We build stone machinery for granite yards and plan to make about six of a new saw a year.
It is a double bridge block saw on a travelling portal, which cuts raw blocks into thick slabs with one large disc.

1. Disc 3 m, main motor 45 kW, rails 10 m long. The bought disc has a 9.5 mm core, a 100 mm bore and six 17.5 mm holes on a 200 mm circle. Its supplier wants it clamped out to 500 mm diameter.
2. It cuts blocks up to 3 m long and 1.1 m high through their full height. The blocks lie still on timbers, at a height you set.
3. Cuts can be placed anywhere over 6 m of rail without moving a block.
4. Rim speed between 15 and 25 m/s for hard granite. The cutting stroke runs at 12 m/min or more, and the portal moves to the next slab at 6 m/min or more.
5. Supply is 400 V, three phases, with 55 kW of motors at most. Water comes at 3 bar, and the feeds must not run without it.
6. The hall is 6 m high in the clear. Its crane lifts 10 t, so nothing heavier may be handled during erection.
7. Wet, abrasive slurry gets everywhere, and the hall's temperature swings by 30 °C.
8. If power fails, the disc must not sink. After an emergency stop the disc is at rest within 10 s. Stop buttons are in reach on both sides.
9. Sliding surfaces that wear must be renewable on site, with the bridge left in the machine.
10. We are a steel fabrication and machining shop. There will be no dedicated tooling. Our lathe takes 1 m between centres and our cylindrical grinder 1.5 m.

---

## What the cut asks for

At 125 rpm a 3 m disc has a rim speed of π × 3 × 125 / 60 = 19.6 m/s. The 45 kW motor gives 291 N m. Through 11.83:1 at 94 % that is 3,230 N m at the disc, or 2.15 kN at the rim. The cut is therefore gentle, and weight and friction size the feeds.

I estimate 4.2 t for the bridge and 3.4 t for the carriage with motor, hood and disc. Everything that travels comes to about 16 t. These masses are to be confirmed by weighing.

## Keeping 1.24 m of disc free

Whatever hangs below the spindle takes away cutting depth. The 500 mm flanges take 250 mm, and a fender beside them hangs 10 mm lower. That leaves 1,500 − 260 = 1,240 mm, so nothing but the disc may reach more than 260 mm below the axis.

This decides the spindle drive, and the other limits decide the rest:

| Choice | Taken | Weighed | Why it loses |
|---|---|---|---|
| Spindle drive | V-belt 710/160, then toothed belt 80/30 | one V-belt stage | its pulley would be 11.83 × 160 = 1,893 mm across and leave 553 mm of depth |
| Lift | turning screws that hang in the pillars | rising screws | from a gearbox top at 4,950 mm they would rise 1,400 mm, to 6.35 m in a 6 m hall |
| Travel | one motor, line shaft, a pinion each side | a motor each side | the sides could run apart if one drive trips |
| Carriage | closed frame round both beams | plate on top of them | if the disc jams at its lower edge, the drive's 20 kN pulls 2.06 m above it: 41 kN m, where the weight holds only 33.5 × 0.58 = 19 kN m |

The disc runs behind the pillars. At the ends of the stroke the hood reaches 3,400 mm from the middle, while the pillars begin at 3,090 mm. It passes them into deep splash screens.

## Bridge and carriage

The stroke is 3,600 mm between buffers and 3,540 mm between limit switches, which covers a 3 m block with 270 mm over at each end. Two 600 × 200 × 20 boxes form the bridge. Together they have I = 2.4 × 10⁹ mm⁴, so 33.5 kN at the middle of 6.58 m bends them by about 0.4 mm.

Twelve acetal pads guide the carriage: four above, four below and four at the sides. The top four carry 33.5 kN / (4 × 9,000 mm²) = 0.9 MPa on average. Each pad sits on a gib and slides out along its way for renewal. The ways are welded on and then ground, because welding pulls them out of true.

## Three feeds in the remaining 10 kW

- **Traverse, 4 kW.** Pad friction at 0.2 is 6.7 kN, and the cut adds 2.15 kN. The motor gives 26.7 × 33 × 0.92 / 0.05 = 16 kN. The 1,000 N m reducer limits the pull to 20 kN.
- **Lift, 3 kW.** The load is 74 kN. The motor gives 20 × 45 × 0.19 × 2π / 0.01 = 107 kN. With the carriage at one end, the nearer screw carries 20 + 26 = 46 kN, and its jack is good for 100 kN. The motor's 160 kN peak could overload a jammed side, so this inverter must be limited to 100 kN before release. The Tr 80 × 10 thread climbs at 2.4°, so it locks itself. A safety nut follows each bronze nut, and a switch reports wear.
- **Travel, 3 kW.** Rolling 158 kN at 0.03 takes 4.7 kN. The motor gives 20 × 60 × 0.8 / 0.05 = 19 kN. Its 29 kN peak would put 720 N m on each 600 N m bevel reducer, so its inverter is limited to 20 kN. A jammed side could take all of that, 20 × 0.05 = 1 kN m, so the limit must come down to 0.6 / 0.05 = 12 kN before release.

A 30 °C swing changes the 6.5 m gauge by 2.3 mm. Flanged wheels therefore guide on the left rail only, and plain wheels float on the right. Each travel pinion can follow its rack by 5 mm to either side, and rollers on the rack's back keep it in mesh.

## A spindle longer than the lathe

The spindle is 1,369.5 mm long, so it can't be turned here. It is ground from peeled bar, and a faced tube between the bearings does the work of shoulders. The toothed belt pulls 3,230 / 0.178 = 18 kN, 159 mm outside the front bearing's middle. That bends the 100 mm shaft with 29 MPa, before belt pretension.

## How the pieces are made

At six a year, stock sections and laser-cut plate do most of the work.

| Pieces | Material | Process and what it asks |
|---|---|---|
| Feet, columns, bridge beams | S355 box | sawn; square ends, no mitres |
| Carriage plates | S355 | laser-cut; dowel holes reamed through wall and plate together |
| Ways | S355 | sawn, ground after welding; 0.5 mm of stock |
| Running strips | wear steel 450 HB | sawn; preheated for welding |
| Racks, pinions | C45, 42CrMo4 | racks milled, pinions hobbed; teeth hardened |
| Wheels | C45 | turned, hardened, bearing seat ground |
| Disc flanges | C45 | flame-cut, milled, both faces ground |
| Pads | acetal | sawn, faced, counterbored |
| Rail, way and pillar covers | stainless 304 | laser-cut, folded |
| Hood, guards, screens, cabinet | S235 | laser-cut, some parts folded, welded |

Motors, reducers, jacks, bearings, belts, disc and switchgear are bought.

## Power, water and stopping

A four-core supply cable 28 mm thick would need a chain radius of 224 mm, at eight diameters. Four single cores of 12.5 mm need 100 mm, and that chain fits under the operator's platform. The main motor's cable does need the larger radius, and runs to the carriage in a chain of 226 mm.

Water goes through a solenoid valve, a pipe on the top beam and a DN25 hose to the spray fork. A flow switch frees the feeds from 60 L/min.

Five stop buttons act on one safety relay. The disc stores ½ × 579 kg m² × 13.1² = 50 kJ, which the inverter brakes into three resistors.

## Erection and service

1. Level and anchor the rails, roll the feet on from the end, and raise the side frames. Each frame's wheels run on strips only 180 mm apart, so braces to the floor must hold it upright until the top beam and cross tie are bolted.
2. Build the carriage round the bridge and crane both in as one, onto props that stay until the screws are in.
3. Fit slides, top beam and cross tie, then the feed drives and screws.
4. Fit spindle, belts and main motor, then hood, disc and guards.
5. Add platform, screens and cabinet.

The hood's cover and the belt guard hang on hooks while their bolts are out.

## Check against the brief

| Need | Verdict |
|---|---|
| 3 m disc, 45 kW, 10 m rails | met: rails 2 × 4,980 + 2 × 20 = 10,000 mm; flanges 500 mm, bore 100 mm, six 17.5 mm holes on 200 mm |
| Block 3 × 1.1 m | met on timbers of 350 mm or more: 3.54 m stroke, 1,220 mm depth with the 20 mm segments worn away |
| 6 m of cuts | met: 7.2 m between limit switches |
| Rim speed | met: 19.6 m/s |
| Stroke and travel speed | met: 13.5 and 7.0 m/min |
| 400 V, 55 kW | met for the drives: 45 + 4 + 3 + 3; the cabinet's fans add 0.1 kW, and the buyer must still say whether they count |
| No feed without water | to be tested, as is the flow: line sized for 100 L/min at 3 bar |
| 6 m hall | met standing: 5.19 m; the top beam must go in from the side on short slings, to be tried |
| 10 t crane | heaviest lift under 7 t by estimate; to be weighed |
| Slurry, 30 °C swing | float provided; seals and covers to be tested |
| Disc held without power | met: even with a frictionless thread the load puts 74,000 × 0.01 / (2π × 45) = 2.6 N m on the 32 N m brake; brake to be tested |
| Disc at rest in 10 s | set for 5 to 6 s; to be tested |
| Stop buttons | met: two on each side at 1.3 m, one on the cabinet |
| Sliding surfaces renewable in place | met for the pads; missed for the steel ways, which are welded on and must become bolted strips; a lift nut needs the bridge propped and the plate outside its pillar unbolted, to be tried |
| Own machines | the spindle fits the 1.5 m grinder; a machine for the 5.8 m ways is still to be found |

Weak spots, of which I accept only the slow lift:

- The lower limit switch stops the rim about 312 mm above the floor, or 332 mm with a worn disc. Common 200 mm timbers, as in the model, leave 110 to 130 mm of stone uncut and must give way to 350 mm ones.
- The fender is rigid and trips no switch, so a badly placed block is pushed, not sensed. It also reaches only 80 mm to each side of the axis, where the flanges still hang 237 mm below it. Stone that the carriage meets end-on reaches them first if it stands more than 260 − 237 = 23 mm above the fender's underside. Nor does the fender pass under the flanges: it ends 677 − 640 = 37 mm short of the inner one. A cut less than 715 − 640 = 75 mm from the block's face on the carriage's side leaves no stone below the fender, and the flanges then come down on the block unguarded. Before release it must be made to give way at a touch and stop the feeds, which may take some of the 1,240 mm. This need is missed. To be worked out are a trip ahead of the flanges at both ends and beyond the disc, its give against the carriage's stopping distance from 225 mm/s, and its switch and lead. With a worn disc on 350 mm timbers it may take 1,220 − 1,100 − 18 = 102 mm of depth at most. The model still has the rigid fender without a switch.
- The full lift takes 1,400 / 5.3 = 264 s.
- Many painted plates keep square cut edges, where paint is thin. Slurry will rust them, so they must be broken before painting.

design.py (build123d, millimetres) builds the pieces and their assembly, and ends with product, the parts list, where each made piece names the folder of its shop programs. Its other words: bodies: what moves as one, the first standing still; joins: how the copies of a body hold; joints: a tree, each at 0 in the pose drawn; lifts_off: kept on by its weight, or free to be pulled out; stops: copies that meet at the end of a range; couples: gears, screws, belts and cables; cables: drawn only; order: each copy with the way it comes from, and how far; show: about six seconds of the product at work; stands: false if it is held, hung or bolted down; mounted: what a wall, door or bench holds; beside: lies by the product; yearly: how many are made in a year; spec: the ratings, loads, sizes and flows of such a product; drives: what moves each axis; tools: tool points with their payload; tolerances: datums, sizes and fits that matter, by piece. Part 1 of 7:

FILE: design.py
"""Double bridge stone block saw on a travelling portal: 3 m disc, 45 kW, 10 m rails."""
import math

from build123d import *


# ---------------------------------------------------------------- stock sections
# w lies along the axis that follows the bar's own (X: Y, Y: Z, Z: X), h along the one after.
RAIL_TUBE = dict(type="box", w=200, h=250, wall=16, r=24)
STRIP_BAR = dict(type="rect", w=15, h=50)
SPINE_TUBE = dict(type="box", w=160, h=80, wall=6, r=12)
RAIL_LEDGE_BAR = dict(type="rect", w=30, h=20)
BRIDGE_LEDGE_BAR = dict(type="rect", w=70, h=20)
RACK_BAR = dict(type="rect", w=40, h=40)
TRAY_TUBE = dict(type="box", w=80, h=60, wall=6, r=12)
TRAY_ANGLE = dict(type="angle", w=40, h=40, wall=4)
FOOT_TUBE = dict(type="box", w=300, h=300, wall=16, r=24)
SKIRT_BAR = dict(type="rect", w=30, h=30)
COLUMN_TUBE = dict(type="box", w=300, h=200, wall=16, r=24)
PILLAR_WAY_BAR = dict(type="rect", w=30, h=100)
PACKER_BAR = dict(type="rect", w=45, h=80)
STAY_TUBE = dict(type="box", w=100, h=150, wall=6, r=15)
STRUT_TUBE = dict(type="box", w=100, h=100, wall=6, r=12)
TIE_TUBE = dict(type="box", w=120, h=80, wall=5, r=10)
KEEL_TUBE = dict(type="box", w=80, h=80, wall=5, r=10)
RUNG_TUBE = dict(type="box", w=80, h=60, wall=6, r=12)
RISER_BAR = dict(type="rect", w=60, h=210)
BRIDGE_TUBE = dict(type="box", w=200, h=600, wall=20, r=22)
BRIDGE_RUNG_TUBE = dict(type="box", w=60, h=100, wall=8, r=12)
FLAT_WAY_BAR = dict(type="rect", w=80, h=15)
SIDE_WAY_BAR = dict(type="rect", w=15, h=50)
HOOD_POST_TUBE = dict(type="box", w=80, h=120, wall=10, r=15)
PLATFORM_TUBE = dict(type="box", w=50, h=100, wall=4, r=8)
LUG_BAR = dict(type="rect", w=40, h=200)
HANGER_BAR = dict(type="rect", w=50, h=60)
ARM_PIPE = dict(type="tube", d=88.9, wall=3.2)
CONDUIT_PIPE = dict(type="tube", d=60.3, wall=2.9)
WATER_PIPE = dict(type="tube", d=42.4, wall=3.2)
SMALL_PIPE = dict(type="tube", d=33.7, wall=3.2)
SPINDLE_PIPE = dict(type="tube", d=220, wall=20)
SPACER_PIPE = dict(type="tube", d=114.3, wall=6.35)  # honed tube, bore 4 inch H8
BUSH_PIPE = dict(type="tube", d=30, wall=6)
WALL_RIB_TUBE = dict(type="box", w=80, h=40, wall=3, r=6)
COVER_RIB_TUBE = dict(type="box", w=60, h=40, wall=3, r=6)
FENDER_TUBE = dict(type="box", w=80, h=160, wall=4, r=8)
SEAM_BAR = dict(type="rect", w=50, h=5)
CHAIN_PAD_BAR = dict(type="rect", w=20, h=50)
MANIFOLD_BAR = dict(type="rect", w=50, h=90)
CAM_BAR = dict(type="rect", w=25, h=15)
CLAMP_BAR = dict(type="rect", w=40, h=5)
LIFT_STOP_BAR = dict(type="rect", w=120, h=50)
DOOR_BAR = dict(type="rect", w=11, h=20)
SILL_ANGLE = dict(type="angle", w=20, h=20, wall=3)

# ---------------------------------------------------------------- axes
TRAVEL_RANGE = (-2210, 5090)
LIFT_RANGE = (-900, 500)
STROKE = 3600
CARRIAGE_X = 1580
TRAVERSE_RANGE = (-STROKE / 2 - CARRIAGE_X, STROKE / 2 - CARRIAGE_X)
PLATE = 25  # the frame's usual plate
EDGE = 1  # lead-in chamfer of turned pieces
EDGE_BREAK = 0.4  # ground on long open edges, and on covers and plates that hands meet
VALVE_THREAD, PLUG_PITCH = 26.44, 1.5  # G3/4; the plugs are M20 x 1.5
PITCHES = {4: 0.7, 6: 1, 8: 1.25, 10: 1.5, 12: 1.75, 16: 2, 18: 1, 20: 2.5, 24: 3, VALVE_THREAD: 1.814}
TAP_DRILL = {4: 3.3, 6: 5, 8: 6.8, 10: 8.5, 12: 10.2, 16: 14, 18: 17, 20: 17.5, 24: 21, VALVE_THREAD: 24.5}
ACROSS_FLATS = {6: 10, 8: 13, 10: 16, 12: 18, 16: 24, 20: 30, 24: 36}
SUNK_HEAD, CLINCH_HOLE, STUD_D, WASHER_T, LARGE_WASHER_T, WEDGE_T = 17.9, 5.4, 6, 3, 6, 3.4  # M8 countersunk head, M4 clinch nut, M6 clinch stud, washers
CLEAR = {4: 4.5, 6: 6.6, 8: 9, 10: 11, 12: 13.5, 16: 17.5, 20: 22, 24: 25}
SENSOR_D, SENSOR_LENGTH, SENSOR_THREAD, SENSOR_GAP = 18, 80, 76, 4  # M18 x 1 barrel switches, set to half of their 8 mm
BUFFER = 50
DRAIN_D, DRAIN_Z = 11, 15  # each column and stay drains just over the weld at its foot
COVER_SLOT = 14  # a long stainless cover is placed by one round hole; slots at its other screws take up their scatter and its growth

# ---------------------------------------------------------------- rails
RAIL_X, RAIL_MID, RAIL_HALF = 3250, 1120, 4980  # two lengths to a rail
SOLE_T, SOLE_PITCH, SOLES = 20, 1380, 8
RAIL_TOP = SOLE_T + RAIL_TUBE["w"]
STRIP_X = 90  # two running strips under the cover
TRACK_Z = RAIL_TOP + STRIP_BAR["w"]
COVER_Z = RAIL_TOP + SPINE_TUBE["w"]
RAIL_COVER_YS, RAIL_COVER_SCREWS = (-RAIL_HALF / 4, RAIL_HALF / 4), (-1000, 1000)
END_T, PLUG_Z, RAIL_BUFFER = 20, 215, (163, 310)
TRAY_Y, TRAY_PITCH, TRAY_ARMS, TRAY_Z, TRAY_REACH, TRAY_LENGTH, TRAY_HALF = -1200, 560, 11, 85, 485, 6000, 120  # the chain runs outside the left pinion's guard
# energy chains: width, height, bend radius, and their screws' distance from the middle; no cable in them bends tighter than 8 diameters
FLOOR_CHAIN, BRIDGE_CHAIN = (224, 64, 101, 96), (120, 50, 226, 40)
FLOOR_CHAIN_END, BRIDGE_CHAIN_END, CHAIN_END = 2440, -300, (60, 4)

# racks and pinions, module 4
MODULE, PINION_TEETH, RACK_TEETH, BACKLASH, ROOT_TAPER = 4, 25, 160, 0.3, 0.13
TOOTH = math.pi * MODULE
RACK_LENGTH = RACK_TEETH * TOOTH
PINION_R = MODULE * PINION_TEETH / 2
RACK_SCREWS, RACK_SCREW_BACK = (-900, -750, -450, -150, 150, 450, 750, 900), 21
BRIDGE_RACK_HOLE = 10  # M8, ISO 273 coarse: its sixteen screws span 3.8 m
CAM_LENGTH, CAM_X, CAM_SCREWS = 210, 825, (-75, 75)  # the cams trip the switches 34 and 44 before the buffers
PINION_FACE, PINION_PIN = 44, 65
PINION = ([(MODULE * (PINION_TEETH + 2), PINION_FACE), (70, 42)], [(50.05, PINION_FACE + 42)])
RACK_X, RACK_Z = 226, 305  # pitch line from the rail's middle; underside
POST_PITCH, POSTS = RACK_LENGTH / 5, 21  # a post stands under every joint and under both ends

# ---------------------------------------------------------------- portal
FOOT_Y, FOOT_LENGTH, FOOT_Z, CAP_T = -320, 2540, 540, 10
FOOT_SIDE = FOOT_TUBE["h"] / 2
FOOT_TOP = FOOT_Z + FOOT_TUBE["w"] / 2
WHEEL_D, WHEEL_BASE, WHEEL_X = 125, 2200, 62  # four flanged wheels guide on the left rail; four plain ones float on the right
AXLE_Z = TRACK_Z + WHEEL_D / 2
WHEEL_YS = (FOOT_Y - WHEEL_BASE / 2, FOOT_Y + WHEEL_BASE / 2)
WHEEL_BEARING = (50, 80, 40)  # NNF 5010: C0 = 160 kN, against 60 kN on the heaviest corner
WHEEL_LIP, CHEEK_SHIM_T = 9, 3
WHEEL_BORE = [(72, WHEEL_LIP), (79.98, 57)]
WHEEL = ([(WHEEL_D, 54.5), (WHEEL_D, 2.5, 145), (145, 9)], WHEEL_BORE)  # 1.5 of play at each flange
PLAIN_WHEEL = ([(WHEEL_D, 66)], WHEEL_BORE)
CIRCLIP_GROOVE, CIRCLIP_SLOT, CIRCLIP_Z = 83.5, 2.65, WHEEL_LIP + WHEEL_BEARING[2]  # DIN 472 80 x 2.5
AXLE = ([(50.02, 40), (60, 9), (76, 33), (49.95, PLATE)], [])  # the spigot places it, and the collar is welded to the cheek
AXLE_WASHER = (60, 6, 12)
CHEEK_BOLTS = [(y, z) for y in (-120, 0, 120) for z in (450, 520)]
SKIRT_Z, SKIRT_T, SKIRT_LENGTH, SKIRT_SCREWS = 430, 6, 1160, (-500, 0, 500)

PILLAR_X, COLUMN_Y, PILLAR_TOP = 3240, 280, 5090
PILLAR_IN = PILLAR_X - COLUMN_TUBE["w"] / 2
PILLAR_OUT = PILLAR_X + COLUMN_TUBE["w"] / 2
PILLAR_FACE = COLUMN_Y + COLUMN_TUBE["h"] / 2
PILLAR_GAP = 2 * COLUMN_Y - COLUMN_TUBE["h"]
PILLAR_Z = FOOT_TOP + PLATE
PILLAR_HEIGHT = PILLAR_TOP - PILLAR_Z
PILLAR_MID = PILLAR_Z + PILLAR_HEIGHT / 2
WEB_X, WEB_T = PILLAR_IN + COLUMN_TUBE["r"], 15
WAY_Y = 340  # ways behind the pillar covers
WAY_STOCK = 0.5
WAY_OUT = PILLAR_OUT + PILLAR_WAY_BAR["w"] - WAY_STOCK
WAY_EDGE = WAY_Y + PILLAR_WAY_BAR["h"] / 2 - WAY_STOCK
BASE_BOLTS = [(x, y) for x in (-100, 0, 100) for y in (-430, 430)]
CURTAIN_BAR, CURTAIN_SCREWS = 2 * PILLAR_FACE - 60, (-COLUMN_Y, 0, COLUMN_Y)
SHIELD_ZS, SHIELD_HALF, SHIELD_POST, SHIELD_POST_ZS = (1465, 4490), 480, (30, 100), (1540, 4415)

TIE_Y, TIE_TOP, SHAFT_Z = -1050, 1990, 2120
TIE_Z = TIE_TOP - TIE_TUBE["h"] / 2
LEAN = 15  # of the stays
LEAN_TAN, LEAN_COS = math.tan(math.radians(LEAN)), math.cos(math.radians(LEAN))
STAY_Y = TIE_Y - (SHAFT_Z - PILLAR_Z) * LEAN_TAN
STAY_LENGTH = (-PILLAR_FACE - STAY_TUBE["h"] / 2 * LEAN_COS - STAY_Y) / (LEAN_TAN * LEAN_COS)
STAY_HOLE, STAY_HOLE_D = (SHAFT_Z - PILLAR_Z) / LEAN_COS, 60
STAY_DRAIN = STAY_TUBE["h"] / 2 * LEAN_TAN + DRAIN_Z
STAY_IN = RAIL_X - STAY_TUBE["w"] / 2
STAY_OUT = RAIL_X + STAY_TUBE["w"] / 2
STAY_HEAD = 480
SHOE_BOLTS = [(x, y) for x in (-95, 95) for y in (-100, 100)]
STRUT_Z = TIE_TOP - STRUT_TUBE["w"] / 2
STRUT_LENGTH = -PILLAR_FACE - STAY_Y - (STRUT_Z - PILLAR_Z) * LEAN_TAN - STAY_TUBE["h"] / 2 / LEAN_COS
TIE_PAD_T, TIE_PAD = 20, (220, 130)
TIE_HALF = STAY_IN - 2 * TIE_PAD_T
TIE_BOLTS = [(y, z) for y in (-88, 88) for z in (-40, 40)]
KEEL_LENGTH, KEEL_MITRE = 5850, 60
CONDUIT_AT, DOWNPIPE_AT = (88, -135), (145, -135)  # from the left stay's axis
CONDUIT_MID, CONDUIT_LENGTH = 2600, 2800

GIRDER_Y, GIRDER_ZS, FLANGE, GIRDER_WEB = 230, (4630, 5100), (180, 20), 12
HEAD_ZS, HEAD_WIDTH, GIRDER_END_T = (4140, 5100), 680, 20
HEAD_X = PILLAR_IN - PACKER_BAR["w"]
GIRDER_HALF = HEAD_X - PLATE - GIRDER_END_T
HEAD_BOLTS = [(y, z) for y in (-290, -100, 290) for z in (4720, 5010)] + [(y, 4175) for y in (-240, 240)]
KNEE = 355
RUNG_XS = (-2350, -1600, -850, -100, 100, 850, 1600, 2350)
RUNG_TOP = GIRDER_ZS[0] + FLANGE[1] + RUNG_TUBE["h"]
RUNG_LENGTH = 2 * GIRDER_Y - GIRDER_WEB
HOSE_D, HOSE_BORE, TAIL_BORE = 32, 25, 21  # DN25 from the shop to the spray valve: 100 L/min at 3 bar
WATER_AT, WATER_LENGTH, TAIL_LENGTH, TAIL_PORT = (720, -300, 5150), 5900, 60, (-35, 10)

# feed drives
SHAFT_D, SHAFT_BORE, SHAFT_START, PIN_D, HUB_D, HUB_PIN = 50, 50.05, 60, 12, 70, 100
WORM_OFFSET, GEARBOX_FOOT, GEARBOX_FACE, UNIT_FLANGE, SEAT_T = 75, 110, 155, 14, 20
GEARBOX_BOLTS = [(x, y) for x in (-85, 85) for y in (-70, 70)]
MOTOR_PCD, MOTOR_SHAFT, BRAKE_LEAD_Z = 165, 28, 340  # IEC flange FT165, with tapped holes
WORM_RATIO, BEVEL_RATIO, JACK_RATIO, PLANET_RATIO, SCREW_LEAD = 7.5, 8, 6, 33, 10
PILLOW_H, PILLOW_BOLTS, PILLOW_FOOT = 57.2, (-79.5, 79.5), 21  # UCP210
INSERT_D, INSERT_SPAN, GRUB_Z, GRUB_TURNS = 62.5, (-19, 32.6), 24.5, (120, 240)  # UC210
TRAVEL_PILLOW_X, LIFT_PILLOW_X = 1700, RUNG_XS[-2]
RISER_H = SHAFT_Z - PILLOW_H - TIE_TOP
UPRIGHT_X = RAIL_X + RACK_X + PINION_R
UPRIGHT_Z = RACK_Z - 2
BEVEL_BOLTS = [(x, y) for x in (-50, 50) for y in (-95, 95)]
BEVEL_IN_PIN, BEVEL_OUT_PIN = 108, 82
TRAVEL_SHAFT = (UPRIGHT_X - 75 - SHAFT_START, (HUB_PIN - SHAFT_START, UPRIGHT_X - BEVEL_IN_PIN - SHAFT_START))
UPRIGHT_SHAFT = (SHAFT_Z + 102 - UPRIGHT_Z, (PINION_PIN, SHAFT_Z + BEVEL_OUT_PIN - UPRIGHT_Z))
SHELF_HALF, SHELF_OUT, BOX_SCREW_X = 158, 100, -20
PINION_GUARD_Z, PINION_GUARD_T, OVAL_BOLTS, LIMIT_YS = 440, 10, (-78.5, 78.5), (-125, 125)  # UCFL210
PINION_FLOAT, FLOAT_BUSH, CARRIER_T = 5, PINION_GUARD_T + 0.5, 20  # each travel pinion follows its rack so far to either side
CARRIER_Z = PINION_GUARD_Z - FLOAT_BUSH - CARRIER_T
BACK_ROLLER, BACK_ROLLER_STUD = (32, 14), (12, 1.5, 25)  # KR32, on the rack's back
BACK_ROLLER_SHANK = 11  # so much of a KR32's stud is plain; its hole is reamed H7 that deep, and tapped beyond
BACK_ROLLER_X, BACK_ROLLER_YS, BACK_ROLLER_Z = MODULE - PINION_R - RACK_BAR["w"] - BACK_ROLLER[0] / 2, (-70, 70), RACK_Z + 28
RAIL_RACK_Y = TIE_Y + 115 * TOOTH  # middle of the four racks of a rail
SCREW_X, SCREW_D, SCREW_BOTTOM, JACK_OFFSET, JACK_PIN = 3290, 80, 1950, 80, 122
LIFT_SHAFT_Z = RUNG_TOP + SEAT_T + GEARBOX_FOOT
JACK_Z = LIFT_SHAFT_Z - JACK_OFFSET
JACK_BOLTS = [(x, y) for x in (-65, 65) for y in (-148, 148)]
LIFT_SHAFT = (SCREW_X - 85 - SHAFT_START, (HUB_PIN - SHAFT_START, SCREW_X - JACK_PIN - SHAFT_START))

# ---------------------------------------------------------------- bridge
BRIDGE_Z, BEAM_Y, BRIDGE_LENGTH, WAY_LENGTH = 3230, 290, 6000, 5800
BEAM_TOP, BEAM_LOW = BRIDGE_Z + BRIDGE_TUBE["h"] / 2, BRIDGE_Z - BRIDGE_TUBE["h"] / 2
BEAM_OUT, BEAM_IN = BEAM_Y + BRIDGE_TUBE["w"] / 2, BEAM_Y - BRIDGE_TUBE["w"] / 2
WAY_T, SIDE_WAY_Z = FLAT_WAY_BAR["h"] - WAY_STOCK, 2980
BRIDGE_RUNG_XS, BRIDGE_RUNG_Z = (-2120, -1060, 0, 1060, 2120), 2985
TROUGH_LENGTH, TROUGH_Y, TROUGH_Z = 2220, 114, BRIDGE_RUNG_Z + BRIDGE_RUNG_TUBE["w"] / 2
WAY_COVER_SCREWS, WAY_COVER_Z, WAY_COVER_T = (-2800, -1400, 0, 1400, 2800), 3498, 2
SLIDE_Z, SLIDE_H, SLIDE_WIDE = 3215, 630, 490
SLIDE_X = BRIDGE_LENGTH / 2 + PLATE
SLIDE_BOLT_Y, SLIDE_BOLT_ZS = 460, (-250, -150, -50, 50, 150, 250)
YOKE_BOLT_ZS = range(-280, 281, 80)
# Each pad sits on a gib, which screws set from outside to 0.1 of play; with their dog points backed out it slides out along the way
PAD_ROOM, PAD_T, PAD_SEAT, PAD_SLEEVE, OIL_PORT = 20.5, 10.4, 4.5, 8, (4, 6)
GIB_T, GIB_GAP, GIB_SOCKET, GIB_SCREW = 8, 2, (12, 4), (16, 45, 8)
WIPER_T, WIPER_SCREWS, WIPER_PRESS = 4, (-9, 9), 0.3
SLIDE_PAD, SLIDE_PAD_SCREWS, SLIDE_GIB_SCREWS = (440, 30), (-120, 120), (-160, -80, 80, 160)
CARRIAGE_PAD, CARRIAGE_PAD_SCREWS, CARRIAGE_GIB_SCREWS = (180, 50), (-65, 65), (-45, 45)
SLIDE_Y, YOKE_X = WAY_EDGE + PAD_ROOM, WAY_OUT + PAD_ROOM
SLIDE_PAD_X = WAY_OUT - SLIDE_PAD[1] / 2
NUT_Z, NUT_BOLTS, BRACKET_REACH = 3030, [(x, y) for x in (-35, 35) for y in (-88, 88)], 110
SAFETY_NUT_D, NUT_OIL_Z, WEAR_LUG_R = 130, 80, 115
DOGS, DOG_D, DOG_IN, DOG_HOLE = [(-53, 0), (53, 0)], 16, 12, 23  # the safety nut's dogs slide in the lift nut's flange as that wears
WEAR_GAP = 2  # a switch sees bronze only half as far as steel
LIFT_LIMITS = [(110, NUT_Z + PLATE / 2 + z) for z in LIFT_RANGE]
LIFT_STOP_X, LIFT_STOP_Y, LIFT_BUFFER_YS = 3205, (PILLAR_GAP - LIFT_STOP_BAR["w"]) / 2, (5, -30)
JUNCTION_AT = (-2900, 3220)
BRIDGE_CABLE_HOLE, BRIDGE_CABLE_HOLES = 60, [(-2900, 3400), (-2815, 3400), (-2900, 3075)]  # signals, hose, motor cables
DISTRIBUTOR, DISTRIBUTOR_Z = (60, 60, 30), 3350

# ---------------------------------------------------------------- carriage, from its middle in x
CARRIAGE_LENGTH, PAD_X, SLOT_X = 1440, 580, -430
CARRIAGE_IN = BEAM_OUT + WAY_T + PAD_ROOM
CARRIAGE_OUT = CARRIAGE_IN + PLATE
SHOE_Z, PACKER_T = BEAM_TOP + WAY_T + PAD_ROOM, 10  # the shoes reach under the way covers
DECK_Z = SHOE_Z + PLATE + PACKER_T
DECK_TOP = DECK_Z + PLATE
FLOOR_Z = BEAM_LOW - WAY_T - PAD_ROOM - PLATE
CARRIAGE_BOLT_XS = range(-650, 651, 130)
# Before painting, the four plates are bolted up and squared on the bench; each dowel hole is drilled and reamed through both plates, and they are match-marked.
DOWEL, DOWEL_DEPTH, DOWEL_XS = (12, 50), 27, (-690, 690)  # they place the walls on floor and deck, and so the countershaft over the spindle
TOP_GIB_Y, OIL_BLOCK_X, OIL_HOLE = 160, 670, (700, 130)
CARRIAGE_GIB_XS = [s * PAD_X + x for s in (-1, 1) for x in CARRIAGE_GIB_SCREWS]
TOP_GIB_BOLTS = [(x, s * TOP_GIB_Y) for x in CARRIAGE_GIB_SCREWS for s in (-1, 1)]
STOP_X, STOP_Z = (STROKE + CARRIAGE_LENGTH) / 2 + BUFFER, FLOOR_Z + PLATE / 2
STROKE_SWITCH, SWITCH_LUG_Z, SWITCH_LUG_T = (-BUFFER - 30, 70), 55, 15  # over the carriage's floor, 30 before the buffer
BRIDGE_RACK_Y = -BEAM_IN + BRIDGE_LEDGE_BAR["w"] + 6
BRIDGE_RACK_Z = 3242
TRAVERSE_AT, TRAVERSE_PCD, TRAVERSE_SINK = (-830, BRIDGE_RACK_Y + PINION_R), 280, 97
BRIDGE_RACK_X = CARRIAGE_X + TRAVERSE_AT[0] - 126 * TOOTH
WELL_DRAIN = 20  # two drains keep the traverse motor's well dry
# Two ribs under the deck stand beneath the reducer's screws, and are notched for its well and for the left shoe
DECK_RIB_Y, DECK_RIB_T, DECK_RIB_H, DECK_RIB_TOE, DECK_RIB_TIP = 100, 20, 220, 25, (150, 80)
WELL_NOTCH, SHOE_NOTCH, NOTCH_R = (160, 100), (210, 65), 20

SPINDLE_Z, SPINDLE_D, SEAT_FIT, SLIP_FIT, SPIGOT_FIT = 2700, 100, 0.02, 0.04, 0.12  # bearing seats m5, shaft ends f6, housing spigots e8
SPINDLE_BEARING = (100, 180, 46)  # 22220
FRONT_BEARING_Y, SPINDLE_BODY, SLEEVE_W, HUB_W, FLANGE_T = -445, (101, 870), 60, 100, 39.5
TAPER_BUSH, PULLEY_HUB_D, BUSH_GRIP = (146, 102), 215, 0.08  # size 4040, good for 8700 N m; drawn tight and as one with its pulley
SPINDLE_END_Y = FRONT_BEARING_Y - SLEEVE_W - TAPER_BUSH[1]
REAR_BEARING_Y = FRONT_BEARING_Y + SPINDLE_BEARING[2] + SPINDLE_BODY[1]
HUB_Y = REAR_BEARING_Y + SPINDLE_BEARING[2] + SLEEVE_W
DISC_Y = HUB_Y + HUB_W + FLANGE_T
DISC_D, DISC_T, DISC_TEETH, GULLET, SEGMENT = 3000, 9.5, 160, (24, 35), (20, 12.5)
FLANGE_D, FLANGE_PCD, FLANGE_RELIEF = 500, 200, (260, 400, 2)
NOSE_Y = DISC_Y + DISC_T + FLANGE_T
END_GAP, LEAD_IN = 1.5, 2  # the shaft ends short of its end washers; a cone leads onto each bearing seat
SPINDLE_Y, SPINDLE_LENGTH = SPINDLE_END_Y + END_GAP, NOSE_Y - SPINDLE_END_Y - 2 * END_GAP
SPINDLE_SEAT, SPINDLE_END = (SPINDLE_D + SEAT_FIT, SPINDLE_BEARING[2] - LEAD_IN), SPINDLE_D - SLIP_FIT
SPINDLE = ([(SPINDLE_END, FRONT_BEARING_Y - SPINDLE_Y), (SPINDLE_END, LEAD_IN, SPINDLE_SEAT[0]), SPINDLE_SEAT, SPINDLE_BODY, SPINDLE_SEAT,
            (SPINDLE_SEAT[0], LEAD_IN, SPINDLE_END), (SPINDLE_END, NOSE_Y - END_GAP - HUB_Y + SLEEVE_W)], [])
SPINDLE_KEY, COUNTER_KEY, LONG_COUNTER_KEY = (28, 16, 90, 10, 6.4), (18, 11, 90, 7, 4.4), (18, 11, 160, 7, 4.4)  # DIN 6885 A: b, h, l, t1, t2
SPINDLE_KEYS = (TAPER_BUSH[1] / 2, HUB_Y + HUB_W / 2 - SPINDLE_Y)
SEAL_SLEEVE, SEAL_W = ([(120, SLEEVE_W)], [(SPINDLE_D, SLEEVE_W)]), 12
HUB_LIP, HUB_SHRINK = 26, 0.06  # the lip turns over the cap's nose as a flinger and labyrinth; the shrink fit alone carries 9800 N m
HUB = ([(190, HUB_LIP + HUB_W - 46), (250, 46)], [(171.5, HUB_LIP), (SPINDLE_END - HUB_SHRINK, HUB_W)])
HEAD_LENGTH, HEAD_SEAT, CAP_SPIGOT, CAP_FLANGE, CAP_PCD, NIPPLE_AT = 160, 60, 10, 20, 216, (125, 0, 34)
BEARING_HEAD = ([(250, HEAD_LENGTH), (179.5, 15)], [(180, HEAD_SEAT), (155, 115)])
BEARING_CAP = ([(170, 2 * SEAL_W), (250, CAP_FLANGE), (179.9, CAP_SPIGOT)], [(150, 2 * SEAL_W), (122, CAP_FLANGE + CAP_SPIGOT)])
LOCATING_RING = (179.5, 160, 4)
HEAD_YS = (FRONT_BEARING_Y - CAP_SPIGOT - 2, REAR_BEARING_Y + SPINDLE_BEARING[2] + CAP_SPIGOT)
HOUSING_LENGTH = HEAD_YS[1] - HEAD_YS[0] - 2 * HEAD_LENGTH
SADDLE_YS = (-215, 305)
SPINDLE_WASHER, COUNTER_WASHER = (150, 20, 24), (85, 10, 16)

# two belt stages, 710 / 160 and 80 / 30: 125 rpm, 19.6 m/s at the rim; the toothed belt pulls 107 N on each mm of its width
COUNTER_AT, COUNTER_D, COUNTER_BORE, COUNTER_BEARING, PULLEY_SEAT = (145, 3218), 60, 60.06, (60, 110, 34), 65
BELT_PITCH, BELT_TEETH, BELT_W, BELT_T, BELT_FLANGE = 14, (30, 80), 170, 4, (150, 4)
PULLEY_Y, PULLEY_W = -674, 186
# The roller bends the slack run of the 1890 belt by 35 degrees in the middle of its throw, which lets out 8 mm of belt or takes up 10.
IDLER_AT, IDLER_D, IDLER_BUSH, IDLER_FOOT, IDLER_THROW = (211, 3010), 160, (70, 226), (110, 10), 15
V_DATUMS, V_GROOVES, V_PITCH, V_WIDTH, V_Y, V_WEB = (160, 710), 6, 19, 120, -783, 20
V_HUB = (V_WIDTH / 2 - TAPER_BUSH[1], V_WIDTH / 2)
CARTRIDGE_W, CARTRIDGE_PCD, CARTRIDGE_LID, CARTRIDGE_SPIGOT = 40, 156, 5, (125, 18)
CARTRIDGE = ([(CARTRIDGE_SPIGOT[0] - SPIGOT_FIT, CARTRIDGE_SPIGOT[1]), (184, CARTRIDGE_W - CARTRIDGE_SPIGOT[1])], [(98, 5), (110.02, 35)])  # H7
OUTER_CARTRIDGE = (CARTRIDGE[0], [(110.02, CARTRIDGE_W)])  # its bearing floats
COUNTER_SEAT, SPACER_W = 5.5, 16.5
COUNTER_Y = CARTRIDGE_SPIGOT[1] - CARRIAGE_OUT - COUNTER_SEAT
COUNTERSHAFT = ([(COUNTER_D + SEAT_FIT, 34), (72, 8), (80, 8.5), (PULLEY_SEAT + HUB_SHRINK, PULLEY_W - 1), (COUNTER_D + SEAT_FIT, 51.5),
                 (COUNTER_D + SEAT_FIT, LEAD_IN, COUNTER_D - SLIP_FIT), (COUNTER_D - SLIP_FIT, 115)], [])
COUNTER_SPACER = ([(72, SPACER_W)], [(COUNTER_BORE, SPACER_W)])
COUNTER_END = COUNTER_Y - V_Y + V_HUB[1]
COUNTER_KEYS = (COUNTER_Y - PULLEY_Y - PULLEY_W / 2, COUNTER_END - TAPER_BUSH[1] / 2 - END_GAP)
STANDOFF, STANDOFF_SPIGOT, STANDOFFS, BRACKET_T = (50, 233), (30, 15), [(x, z) for x in (-170, 170) for z in (-70, 70)], 20
STANDOFF_ENDS = [(STANDOFF_SPIGOT[0] - SLIP_FIT, STANDOFF_SPIGOT[1])]
STANDOFF_STEPS = (STANDOFF_ENDS + [STANDOFF] + STANDOFF_ENDS, [])
BRACKET_Y = -CARRIAGE_OUT - STANDOFF[1]
STANDSTILL_AT = (0, 200)
MOTOR_X, MOTOR_Y, MOTOR_H = -130, -707, 225  # IEC 225 M
MOTOR_FEET = [(x, y) for x in (-178, 178) for y in (149, 460)]
BASE_RAIL_T, BASE_T, BASE_HALF = 6, 20, 345
BASE_Z = DECK_TOP + BASE_RAIL_T
MOTOR_Z = BASE_Z + BASE_T + MOTOR_H
# The base slides 45 to the left, which parts the centres by 18; with its front bolts out, 275 to the right, which closes them by 55 (ISO 155).
BASE_SLIDE, BASE_RAIL_YS, BASE_BOLT_XS = (45, 275), (-370, 28), ((-400, 140), (-100, 140))
BASE_CLAMPS = [(x, y) for y, xs in zip(BASE_RAIL_YS, BASE_BOLT_XS) for x in xs]
LUG_T, FRONT_LUG_AT, LUG_BOLTS = 20, (-330, BASE_Z), [(-22, -75), (22, -75)]
TENSION_AT, TENSION_XS, TENSION_ROD = (-300, BASE_Z + BASE_T + 30), (MOTOR_X + BASE_HALF - LUG_T, 535), 420
GUARD = [(-275, 3980), (-275, 2465), (215, 2525), (530, 3100), (530, 3360), (-10, 3980)]
GUARD_Y, GUARD_T, GUARD_NOTCH = -875, 3, (3610, MOTOR_Y - 8)
GUARD_SLOT = ((225, 265), (3140, 3150))
GUARD_LUGS, GUARD_EYE = [(-305, 3130), (-305, 3420), (560, 3230)], 150  # the eye stands so far down the slope
HANDLE, FACE_HANDLE, RIM_HANDLE = (12, 140, 40, 20), (-235, 3820), (-620, 2855)
WALL_FOOT = -8  # the carriage's walls end so far under its floor

HOOD = [(1600, 2570), (1600, 3640), (900, 4350), (-900, 4350), (-1600, 3640), (-1600, 2570)]
HOOD_Y, HOOD_DEPTH, HOOD_T = CARRIAGE_OUT + HOOD_POST_TUBE["h"], 290, 4
HOOD_TOP = HOOD[2][1]
HOOD_POST_X, HOOD_POST_ZS, WALL_RIB_ZS, COVER_RIB_ZS = 455, (2630, 4330), (2990, 3600), (2600, 3600)
HOOD_BOLT_ZS = [2660, *(z + s * 45 for z in WALL_RIB_ZS for s in (-1, 1)), 4280]
HOOD_BOLTS = [(s * HOOD_POST_X, z) for s in (-1, 1) for z in HOOD_BOLT_ZS]
HOOD_HOOKS, HOOK_T, HOOD_EYE = [(x, HOOD_TOP - 40) for x in (-500, 500)], 10, (650, 4280)
FENDER_YS, FENDER_Z = (-440, 640), SPINDLE_Z - FLANGE_D / 2 - 10  # its underside
HOOD_LUGS = [(s * x, z) for s in (-1, 1) for x, z in ((1566, 2650), (1566, 3550), (780, 4316))]
SPRAY_YS, SPRAY_PIPE, MANIFOLD_LENGTH, MANIFOLD_BOLTS = (-90, 90), (20, 2, 420, 45, 60, 60), 240, (-32, 32)
MANIFOLD_SEAT_T, SPRAY_SLOT = 12, (26, 210)
DISC_MID = DISC_Y + DISC_T / 2

# ---------------------------------------------------------------- screens, platform, cabinet
SCREEN_Y, SCREEN_HALF, SCREEN_XS, SCREEN_TOP, SCREEN_T = 910, 390, (3100, 3440, 3930), 4500, 3
SCREEN_DEEPER = 400  # the right screen stands further out
CHUTE_X, CHUTE_SLOPE = 110, 25
SCREEN_BOLTS = [(x, y) for x in (-80, 80) for y in (600, 880)]
HANGER_X, HANGER_YS, HANGER_BOLT_YS = WAY_OUT + 30, (290, 1300), (650, 1170)
REEL_AT = (-3700, 1150)
PLATFORM_XS, PLATFORM_YS, PLATFORM_Z, DECK_T = (-4500, -3440), (-430, 1750), 425, 5
PLATFORM_TOP = PLATFORM_Z + PLATFORM_TUBE["h"] / 2 + DECK_T
PLATFORM_LENGTH = PLATFORM_YS[1] - PLATFORM_YS[0]
JOIST_LENGTH = PLATFORM_XS[1] - PLATFORM_XS[0] - 2 * PLATFORM_TUBE["w"]
PLATFORM_MID = (sum(PLATFORM_XS) / 2, sum(PLATFORM_YS) / 2)
PLATFORM_LUG_YS, PLATFORM_LUG_Z, PLATFORM_LUG_H = (-300, 370), 520, 270
PLATFORM_BOLTS = [(y, z) for y in (-60, 60) for z in (20, 100)]
HANDRAIL = (540, 1080, 90)  # width, height, bend radius
CABINET, CABINET_AT, CABINET_T, LID_T = (400, 1000, 1600), (-4295, 72, PLATFORM_TOP), 2, 3
CABINET_BOLTS = [(x, y) for x in (-120, 100) for y in (-430, 430)]
DOOR_GAP, DOOR_FRAME, GASKET_T = 20, (980, 1586), 8
EARTH_STUDS = {"end wall": (0, 330), "back": (300, 40), "door": (-400, 200), "deck": (330, 300)}
BACKPLATE_X, BACKPLATE_T, BACKPLATE_BOLTS, BOSS = 172, 6, [(y, z) for y in (-430, 430) for z in (90, 1530)], (45, 20)
DIN_RAIL_ZS, DIN_RAIL_SCREWS = (560, 800), (-380, 380)
BIG_GLAND, SMALL_GLAND = (50, 35), (25, 17)
ROOF_GLANDS = [(-120, y) for y in (-300, -230, -175, -120, -65)]
FLOOR_GLAND, SENSOR_GLAND, SAFETY_GLAND = (125, -300), (50, -380), (50, -220)
# units in and on the cabinet: width, height, depth; the places are (y, z) on the back plate, or (x, z) on an end wall
MAIN_INVERTER, FEED_INVERTER, BREAKER, CONTACTOR = (280, 550, 270), (100, 250, 170), (105, 165, 90), (120, 160, 130)
MAIN_INVERTER_AT, FEED_INVERTER_AT, BREAKER_AT, CONTACTOR_AT = (240, 1200), [(-330, 1250), (-200, 1250), (-70, 1250)], (-300, 300), (-100, 300)
VENT, PANEL, WATER_VALVE, OILER, JUNCTION = (120, 100, 14), (280, 200, 35), (95, 120, 70), (200, 130, 100), (110, 130, 80)
FRONT_VENTS, REAR_VENTS, PANEL_AT, WATER_VALVE_AT, OILER_AT = [(-100, 1455), (85, 1455)], [(-100, 170), (85, 170)], (0, 1380), (-90, 800), (-35, 610)
KEY_AT, STOP_AT, START_AT = (-50, 1205), (110, 1150), [(-90, 1150), (-20, 1150)]
RESISTOR, RESISTORS_AT = (300, 110, 95), [(-300, z) for z in (925, 1175, 1425)]
DOOR_FILTER, DOOR_FILTER_HOLE, DOOR_FAN_AT, DOOR_OUTLET_AT, MAIN_HANDLE = (320, 320, 20), 292, (200, 400), (200, 1330), (75, 75, 12)
STOP_STATION, STOP_STATION_Z, FLOW_SWITCH, FLOW_SWITCH_Z, UNIT_PAD_T = (68, 68, 53), 1300, (60, 68, 60), 3950, 10
SOLENOID, SOLENOID_Y, HOSE_PORT = (70, 70, 60), -880, (80, 30)
ARM_AT, ARM_TURN, ARM_LENGTH, ARM_POSTS, ELBOW_R = (-4310, -340, 2400), -15, 1290, (135, 1097), 114
LASER_AT, LASER_HEIGHT, LASER_SPLAY = (-4800, 2850), 1800, 7
BLOCK, BLOCK_AT, SLEEPER, KERF = (2850, 1800, 990), (260, 1200), 200, 16

ADD, CUT = Mode.ADD, Mode.SUBTRACT


# ---------------------------------------------------------------- features
def span(size):
    return (-size / 2, size / 2) if isinstance(size, (int, float)) else tuple(sorted(size))


def circle_of(count, pcd, start=0, at=(0, 0)):
    turns = [math.radians(start + 360 * k / count) for k in range(count)]
    return [(at[0] + pcd / 2 * math.cos(a), at[1] + pcd / 2 * math.sin(a)) for a in turns]


def shifted(spots, u=0, v=0):
    return [(a + u, b + v) for a, b in spots]


def at(x, y, z, way="+Z", turn=0):
    """A place whose own z points that way."""
    tilt = {"+Z": (0, 0, 0), "-Z": (180, 0, 0), "+X": (0, 90, 0), "-X": (0, -90, 0), "+Y": (-90, 0, 0), "-Y": (90, 0, 0)}[way]
    return Pos(x, y, z) * Rot(*tilt) * Rot(0, 0, turn)


def block(x, y, z, mode=ADD):
    """A box; each size is a length about the origin, or (from, to)."""
    spans = [span(s) for s in (x, y, z)]
    with Locations(tuple((a + b) / 2 for a, b in spans)):
        Box(*(b - a for a, b in spans), mode=mode)


def prism(sketch, axis, size, mode=ADD):
    """Extrudes a sketch along an axis. The sketch is in (y, z) for X, (x, z) for Y and (x, y) for Z."""
    a, b = span(size)
    plane = {"X": Plane.YZ.offset(a), "Y": Plane.XZ.offset(-b), "Z": Plane.XY.offset(a)}[axis]
    extrude(plane * sketch, amount=b - a, dir=plane.z_dir, mode=mode)


def rod(d, axis, size, spots=((0, 0),), mode=ADD):
    with BuildSketch() as rounds:
        with Locations(*spots):
            Circle(d / 2)
    prism(rounds.sketch, axis, size, mode)


def holes(d, axis, size, spots=((0, 0),)):
    rod(d, axis, size, spots, CUT)


def drilled(d, depth, *places):
    """Blind holes that end in the drill's point; each place looks out of its hole."""
    point = d / 2 / math.tan(math.radians(59))
    for place in places:
        with Locations(place * Rot(180, 0, 0)):
            Cylinder(d / 2, depth, align=(Align.CENTER, Align.CENTER, Align.MIN), mode=CUT)
        with Locations(place * Rot(180, 0, 0) * Pos(0, 0, depth)):
            Cone(d / 2, 0, point, align=(Align.CENTER, Align.CENTER, Align.MIN), mode=CUT)


def tapped(d, depth, *places, fine=None):
    """Blind threads, drilled three pitches deeper."""
    drilled(d - fine if fine else TAP_DRILL[d], depth + 3 * (fine or PITCHES[d]), *places)
    with Locations(*places):
        Cylinder(d / 2, depth, align=(Align.CENTER, Align.CENTER, Align.MAX), mode=CUT)


def break_edges(plate, axis, size):
    """Chamfers all that is cut so far, on both faces of a plate; size 0 leaves the blank as the laser cuts it."""
    if size:
        sides = plate.faces().sort_by(axis)
        chamfer(sides[0].edges() + sides[-1].edges(), size)


def break_lips(sheet, axis, size, ends=False):
    """The same for the two free edges of a sheet that is folded along that axis, and for its ends."""
    if size:
        lips = sheet.faces().filter_by(GeomType.PLANE).filter_by(axis, reverse=True).sort_by(SortBy.AREA)[:2]
        across = [e for e in sheet.faces().filter_by(axis).edges() if ends and e not in lips.edges()]
        chamfer([*lips.edges().filter_by(axis), *across], size)


def cover_slots(axis, size, spots, turn=0):
    with BuildSketch() as slots:
        with Locations(*spots):
            SlotOverall(COVER_SLOT, CLEAR[6], rotation=turn)
    prism(slots.sketch, axis, size, CUT)


def outline(points, r=0):
    with BuildSketch() as shape:
        add(Face(Wire.make_polygon(points)))
        if r:
            fillet(shape.vertices(), r)
    return shape.sketch


def oblong(u, v, r=0):
    (u0, u1), (v0, v1) = span(u), span(v)
    return outline([(u0, v0), (u1, v0), (u1, v1), (u0, v1)], r)


def hexagon(across):
    return outline(circle_of(6, across / math.cos(math.radians(30))))


def folded(points, t):
    """The section of a folded sheet: the metal lies left of the line, and bends have 1.5 t inside."""
    line = [Vector(*p) for p in points]
    ways = [(b - a).normalized() for a, b in zip(line, line[1:])]
    lefts = [Vector(-w.Y, w.X) for w in ways]
    other = [p + (a + b) * (t / (1 + a.dot(b))) for p, a, b in zip(line, lefts[:1] + lefts, lefts + lefts[-1:])]
    with BuildSketch() as section:
        with BuildLine():
            Polyline(*line, *reversed(other), close=True)
        make_face()
        for k in range(1, len(line) - 1):
            outer, inner = (line[k], other[k]) if ways[k - 1].cross(ways[k]).Z > 0 else (other[k], line[k])
            fillet(section.vertices().sort_by_distance(inner)[0], 1.5 * t)
            fillet(section.vertices().sort_by_distance(outer)[0], 2.5 * t)
    return section.sketch


def bar(stock, axis, size):
    """A length of a stock section."""
    with BuildSketch() as section:
        if stock["type"] == "tube":
            Circle(stock["d"] / 2)
            Circle(stock["d"] / 2 - stock["wall"], mode=CUT)
        elif stock["type"] == "box":
            RectangleRounded(stock["w"], stock["h"], stock["r"])
            RectangleRounded(stock["w"] - 2 * stock["wall"], stock["h"] - 2 * stock["wall"], stock["r"] - stock["wall"], mode=CUT)
        elif stock["type"] == "angle":
            Rectangle(stock["w"], stock["wall"], align=Align.MIN)
            Rectangle(stock["wall"], stock["h"], align=Align.MIN)
        else:
            Rectangle(stock["w"], stock["h"])
    a, b = span(size)
    plane = {"X": Plane.YZ, "Y": Plane.ZX, "Z": Plane.XY}[axis].offset(a)
    extrude(plane * section.sketch, amount=b - a, dir=plane.z_dir)


def contour(steps, side):
    """(r, z) along steps of (diameter, length), or cones of (diameter, length, diameter), with a chamfer on each edge that stands out; side is 1 outside, -1 in a bore."""
    radii = [(step[0] / 2, step[::2][-1] / 2) for step in steps]
    points, z = [], 0
    for k, ((start, end), step) in enumerate(zip(radii, steps)):
        first = k == 0 or side * (start - radii[k - 1][1]) > EDGE
        last = k == len(steps) - 1 or side * (end - radii[k + 1][0]) > EDGE
        points += [(start - side * EDGE, z), (start, z + EDGE)] if first else [(start, z)]
        z += step[1]
        points += [(end, z - EDGE), (end - side * EDGE, z)] if last else [(end, z)]
    return list(dict.fromkeys(points))


def turned(outside, bore):
    rim = contour(outside, 1)
    core = contour(bore, -1) if bore else [(0, 0), (0, rim[-1][1])]
    revolve(Plane.XZ * outline(rim + core[::-1]), Axis.Z)


def ring(outer, inner, size):
    rod(outer, "Z", size)
    holes(inner, "Z", size)


def rack_screws(lengths):
    return [(k - (lengths - 1) / 2) * RACK_LENGTH + x for k in range(lengths) for x in RACK_SCREWS]


def key_shape(key, z=0):
    with BuildSketch() as shape:
        with Locations((0, z)):
            SlotOverall(key[2], key[0], rotation=90)
    return shape.sketch


def hub_keyway(d, key, size):
    block((0, d / 2 + key[4]), key[0], size, CUT)


def ears(unit, spot=(0, 0)):
    """Where the two screws of a boxed unit stand."""
    return [(spot[0], spot[1] + s * (unit[1] / 2 + 10)) for s in (-1, 1)]


def boxed(unit, screw):
    """The case of an electrical unit, with an ear above and below."""
    w, h, d = unit
    prism(oblong(w, h + 40, 5), "Z", (0, 4))
    prism(oblong(w, h, 5), "Z", (4, d))
    holes(CLEAR[screw], "Z", (0, 4), ears(unit))


def halfway(a, b):
    return ((a[0] + b[0]) / 2, (a[1] + b[1]) / 2)


def at_height(a, b, z):
    """Where the line through two points (x, z) has that height."""
    return a[0] + (b[0] - a[0]) * (z - a[1]) / (b[1] - a[1]), z


def guard_seams():
    """Where the belt guard's shallow upper rim meets the two deep ones."""
    return at_height(*GUARD[:2], GUARD_NOTCH[0]), at_height(*GUARD[4:], GUARD_NOTCH[0])


def plate_edges(xs):
    """Places on both long edges of the carriage's floor or deck."""
    return [at(x, s * CARRIAGE_IN, PLATE / 2, way) for x in xs for s, way in ((-1, "-Y"), (1, "+Y"))]


def wall_rows(xs):
    """The spots in a wall of the carriage that lie over those edges."""
    return [(x, z + PLATE / 2) for x in xs for z in (0, DECK_Z - FLOOR_Z)]


def chain_screws(chain):
    return [(0, s * chain[3]) for s in (-1, 1)]


def backplate_screws():
    units = [(MAIN_INVERTER, MAIN_INVERTER_AT), (BREAKER, BREAKER_AT), (CONTACTOR, CONTACTOR_AT)] + [(FEED_INVERTER, s) for s in FEED_INVERTER_AT]
    return [screw for unit, spot in units for screw in ears(unit, spot)]


def toothed_radius(teeth):
    return teeth * BELT_PITCH / (2 * math.pi) - 1.4  # HTD 14M: the tips lie 1.4 under the pitch line


def v_grooves():
    return [(k - (V_GROOVES - 1) / 2) * V_PITCH for k in range(V_GROOVES)]


def v_half(over):
    return 7 + over * math.tan(math.radians(18))  # SPB: 14 wide at the datum line


def v_rim(datum, inner):
    r, side = datum / 2, V_WIDTH / 2
    grooves = [(r + over, z + s * v_half(over)) for z in v_grooves() for over, s in ((3.5, -1), (-14, -1), (-14, 1), (3.5, 1))]
    revolve(Plane.XZ * outline([(inner / 2, -side), (r + 3.5, -side), *grooves, (r + 3.5, side), (inner / 2, side)]), Axis.Z)


def belt(section, *wheels):
    """Sweeps a section, given as (outward, across), anticlockwise round wheels of (centre, radius); one that bears on its back has a negative radius."""
    wheels = [(Vector(*centre) - Vector(*wheels[0][0]), r) for centre, r in wheels]
    runs = list(zip(wheels, wheels[1:] + wheels[:1]))
    outs = [(b - a).normalized().rotate(Axis.Z, -math.degrees(math.acos((ra - rb) / (b - a).length))) for (a, ra), (b, rb) in runs]
    across = lambda point, out: Plane(point, x_dir=out, z_dir=out.cross(Vector(0, 0, 1))) * section
    for ((a, ra), (b, rb)), before, out in zip(runs, outs[-1:] + outs, outs):
        first, last = (before, out) if ra > 0 else (out, before)
        revolve(across(a + first * ra, first), Axis(a, (0, 0, 1)), math.degrees(math.atan2(first.cross(last).Z, first.dot(last))) % 360)
        run = b - a + out * (rb - ra)
        extrude(across(a + out * ra, out), amount=run.length, dir=run.normalized())


def make_screw(name):
    """ISO 4017, 4026, 4762, 7380 and 10642 screws, and threaded rod; the shank runs down from z = 0."""
    standard, size = name.split()
    d, length = (int(n) for n in size[1:].split("x"))
    with BuildPart() as piece:
        rod(d, "Z", (-length, 0))
        chamfer(piece.edges().sort_by(Axis.Z)[0], 0.6)
        if standard == "ISO4017":
            prism(hexagon(ACROSS_FLATS[d]), "Z", (0, {8: 5.3, 10: 6.4, 12: 7.5, 16: 10, 20: 12.5, 24: 15}[d]))
        elif standard == "ISO4026":
            prism(hexagon(d / 2), "Z", (-length / 2, 0), CUT)
        elif standard == "ISO10642":
            Cone(d / 2, SUNK_HEAD / 2, (SUNK_HEAD - d) / 2, align=(Align.CENTER, Align.CENTER, Align.MAX))
            prism(hexagon(5), "Z", (-3.5, 0), CUT)
        elif standard != "ROD":
            across, high, socket = {("ISO4762", 6): (10, 6, 5), ("ISO4762", 8): (13, 8, 6), ("ISO7380", 4): (7.6, 2.2, 2.5), ("ISO7380", 6): (10.5, 3.3, 4)}[standard, d]
            rod(across, "Z", (0, high))
            chamfer(piece.edges().sort_by(Axis.Z)[-1], high * (0.6 if standard == "ISO7380" else 0.1))
            prism(hexagon(socket), "Z", (0.4 * high, high), CUT)
    return piece.part


def make_nut(name):
    """ISO 4032, and the thin ISO 4035."""
    d = int(name.partition(" M")[2])
    with BuildPart() as piece:
        high = d / 2 if name.startswith("ISO4035") else {6: 5.2, 8: 6.8, 20: 18}[d]
        prism(hexagon(ACROSS_FLATS[d]), "Z", (0, high))
        holes(d, "Z", (0, high))
    return piece.part


# ---------------------------------------------------------------- rails
def make_sole_plate():
    with BuildPart() as piece:
        prism(oblong(420, 160, 10), "Z", (0, SOLE_T))
        holes(28, "Z", (0, SOLE_T), [(-170, 0), (170, 0)])  # for M24 anchors
    return piece.part


def make_rail_beam():
    with BuildPart() as piece:
        bar(RAIL_TUBE, "Y", RAIL_HALF)
    return piece.part


def make_running_strip():
    with BuildPart() as piece:
        bar(STRIP_BAR, "Y", RAIL_HALF)
    return piece.part


def make_rail_spine():
    """Carries the cover between the two rows of wheels."""
    with BuildPart() as piece:
        bar(SPINE_TUBE, "Y", RAIL_HALF)
        holes(6, "Z", (0, SPINE_TUBE["w"]), [(0, middle + y) for middle in RAIL_COVER_YS for y in RAIL_COVER_SCREWS])
    return piece.part


def make_rail_cover(edge=EDGE_BREAK):
    with BuildPart() as piece:
        prism(folded([(136, -40), (136, 2), (-136, 2), (-136, -40)], 2), "Y", RAIL_HALF / 2 - 2)
        break_lips(piece, Axis.Y, edge)
        holes(CLEAR[6], "Z", (0, 2), [(0, RAIL_COVER_SCREWS[0])])
        cover_slots("Z", (0, 2), [(0, RAIL_COVER_SCREWS[1])], 90)
    return piece.part


def make_rail_end(edge=EDGE_BREAK):
    with BuildPart() as piece:
        prism(outline([(-140, SOLE_T), (220, SOLE_T), (220, 355), (140, 355), (140, 385), (-140, 385)], 5), "Y", END_T)
        prism(oblong((140, 195), (200, 255), 5), "Y", END_T, CUT)
        break_edges(piece, Axis.Y, edge)
        holes(10, "Y", END_T, [RAIL_BUFFER])
        holes(20, "Y", END_T, [(0, PLUG_Z)])
    return piece.part

def make_rack_post():
    """Reaches under the wheel cheeks to the rack's ledge."""
    with BuildPart() as piece:
        prism(outline([(0, -185), (30, -185), (104, -110), (104, 0), (62, 0), (62, -66), (0, -66)]), "Y", 20)
    return piece.part


def make_rail_ledge():
    with BuildPart() as piece:
        bar(RAIL_LEDGE_BAR, "X", 2 * RACK_LENGTH)
        holes(8, "Z", RAIL_LEDGE_BAR["h"], [(x, 0) for x in rack_screws(2)])
    return piece.part


def make_rack(lengths=1, hole=CLEAR[8]):
    """The pitch line is the x axis; both ends lie in the middle of a gap."""
    with BuildPart() as piece:
        flank, end, floor = math.tan(math.radians(20)) * MODULE, lengths * RACK_LENGTH / 2 - 0.2, -1.25 * MODULE
        root, tip = TOOTH / 4 + 1.25 * flank, TOOTH / 4 - flank
        tooth = [(-root, floor), (-tip, MODULE), (tip, MODULE), (root, floor)]
        teeth = [p for k in range(lengths * RACK_TEETH) for p in shifted(tooth, (k + 0.5) * TOOTH - lengths * RACK_LENGTH / 2)]
        back = MODULE - RACK_BAR["w"]
        prism(outline([(end, floor), (end, back), (-end, back), (-end, floor), *teeth]), "Z", (0, RACK_BAR["h"]))
        holes(hole, "Z", (0, RACK_BAR["h"]), [(x, -RACK_SCREW_BACK) for x in rack_screws(lengths)])
    return piece.part


def make_bridge_rack():
    return make_rack(2, BRIDGE_RACK_HOLE)


def make_limit_cam():
    with BuildPart() as piece:
        bar(CAM_BAR, "X", CAM_LENGTH)
        holes(CLEAR[8], "Z", CAM_BAR["h"], [(x, 0) for x in CAM_SCREWS])
        with Locations(*[(x, 0, CAM_BAR["h"] / 2) for x in CAM_SCREWS]):
            Cone(CLEAR[8] / 2, SUNK_HEAD / 2, (SUNK_HEAD - CLEAR[8]) / 2, align=(Align.CENTER, Align.CENTER, Align.MAX), mode=CUT)
    return piece.part


def make_tray_arm():
    with BuildPart() as piece:
        bar(TRAY_TUBE, "X", TRAY_REACH)
    return piece.part


def make_tray_rail():
    with BuildPart() as piece:
        bar(TRAY_ANGLE, "Y", TRAY_LENGTH)
        holes(CLEAR[6], "Z", (0, TRAY_ANGLE["wall"]), [(TRAY_HALF - FLOOR_CHAIN[3], s * (FLOOR_CHAIN_END - TRAY_Y - TRAY_LENGTH / 2)) for s in (-1, 1)])
    return piece.part


def make_buffer():
    with BuildPart() as piece:
        rod(BUFFER, "Z", (0, BUFFER))
        fillet(piece.edges().sort_by(Axis.Z)[-1], 6)
        rod(10, "Z", (-18, 0))
    return piece.part


# ---------------------------------------------------------------- feet and wheels
def make_foot(platform=False):
    with BuildPart() as piece:
        bar(FOOT_TUBE, "Y", FOOT_LENGTH)
        holes(16, "X", 2 * FOOT_SIDE, [s for y in WHEEL_YS for s in shifted(CHEEK_BOLTS, y - FOOT_Y, -FOOT_Z)])
        holes(16, "Z", (0, FOOT_SIDE), shifted(BASE_BOLTS + shifted(SHOE_BOLTS, 0, STAY_Y), 0, -FOOT_Y))
        holes(10, "Z", (0, FOOT_SIDE), shifted(SCREEN_BOLTS, 0, -FOOT_Y))
        if platform:
            holes(16, "X", (-FOOT_SIDE, 0), [s for y in PLATFORM_LUG_YS for s in shifted(PLATFORM_BOLTS, y - FOOT_Y, PLATFORM_LUG_Z - FOOT_Z)])
        else:
            holes(6, "Z", (0, FOOT_SIDE), [(x, SOLENOID_Y - FOOT_Y) for _, x in ears(SOLENOID)])
    return piece.part


def make_left_foot():
    return make_foot(platform=True)


def make_right_foot():
    return make_foot()


def make_foot_cap(edge=EDGE_BREAK):
    with BuildPart() as piece:
        prism(oblong(FOOT_TUBE["h"], FOOT_TUBE["w"], 10), "Y", CAP_T)
        break_edges(piece, Axis.Y, edge)
        holes(11, "Y", CAP_T, [(0, -120)])  # vent and drain
    return piece.part


def make_cheek():
    with BuildPart() as piece:
        prism(oblong(360, (-57, 265), 12), "X", (0, PLATE))
        holes(WHEEL_BEARING[0], "X", (0, PLATE))
        holes(CLEAR[16], "X", (0, PLATE), shifted(CHEEK_BOLTS, 0, -AXLE_Z))
    return piece.part
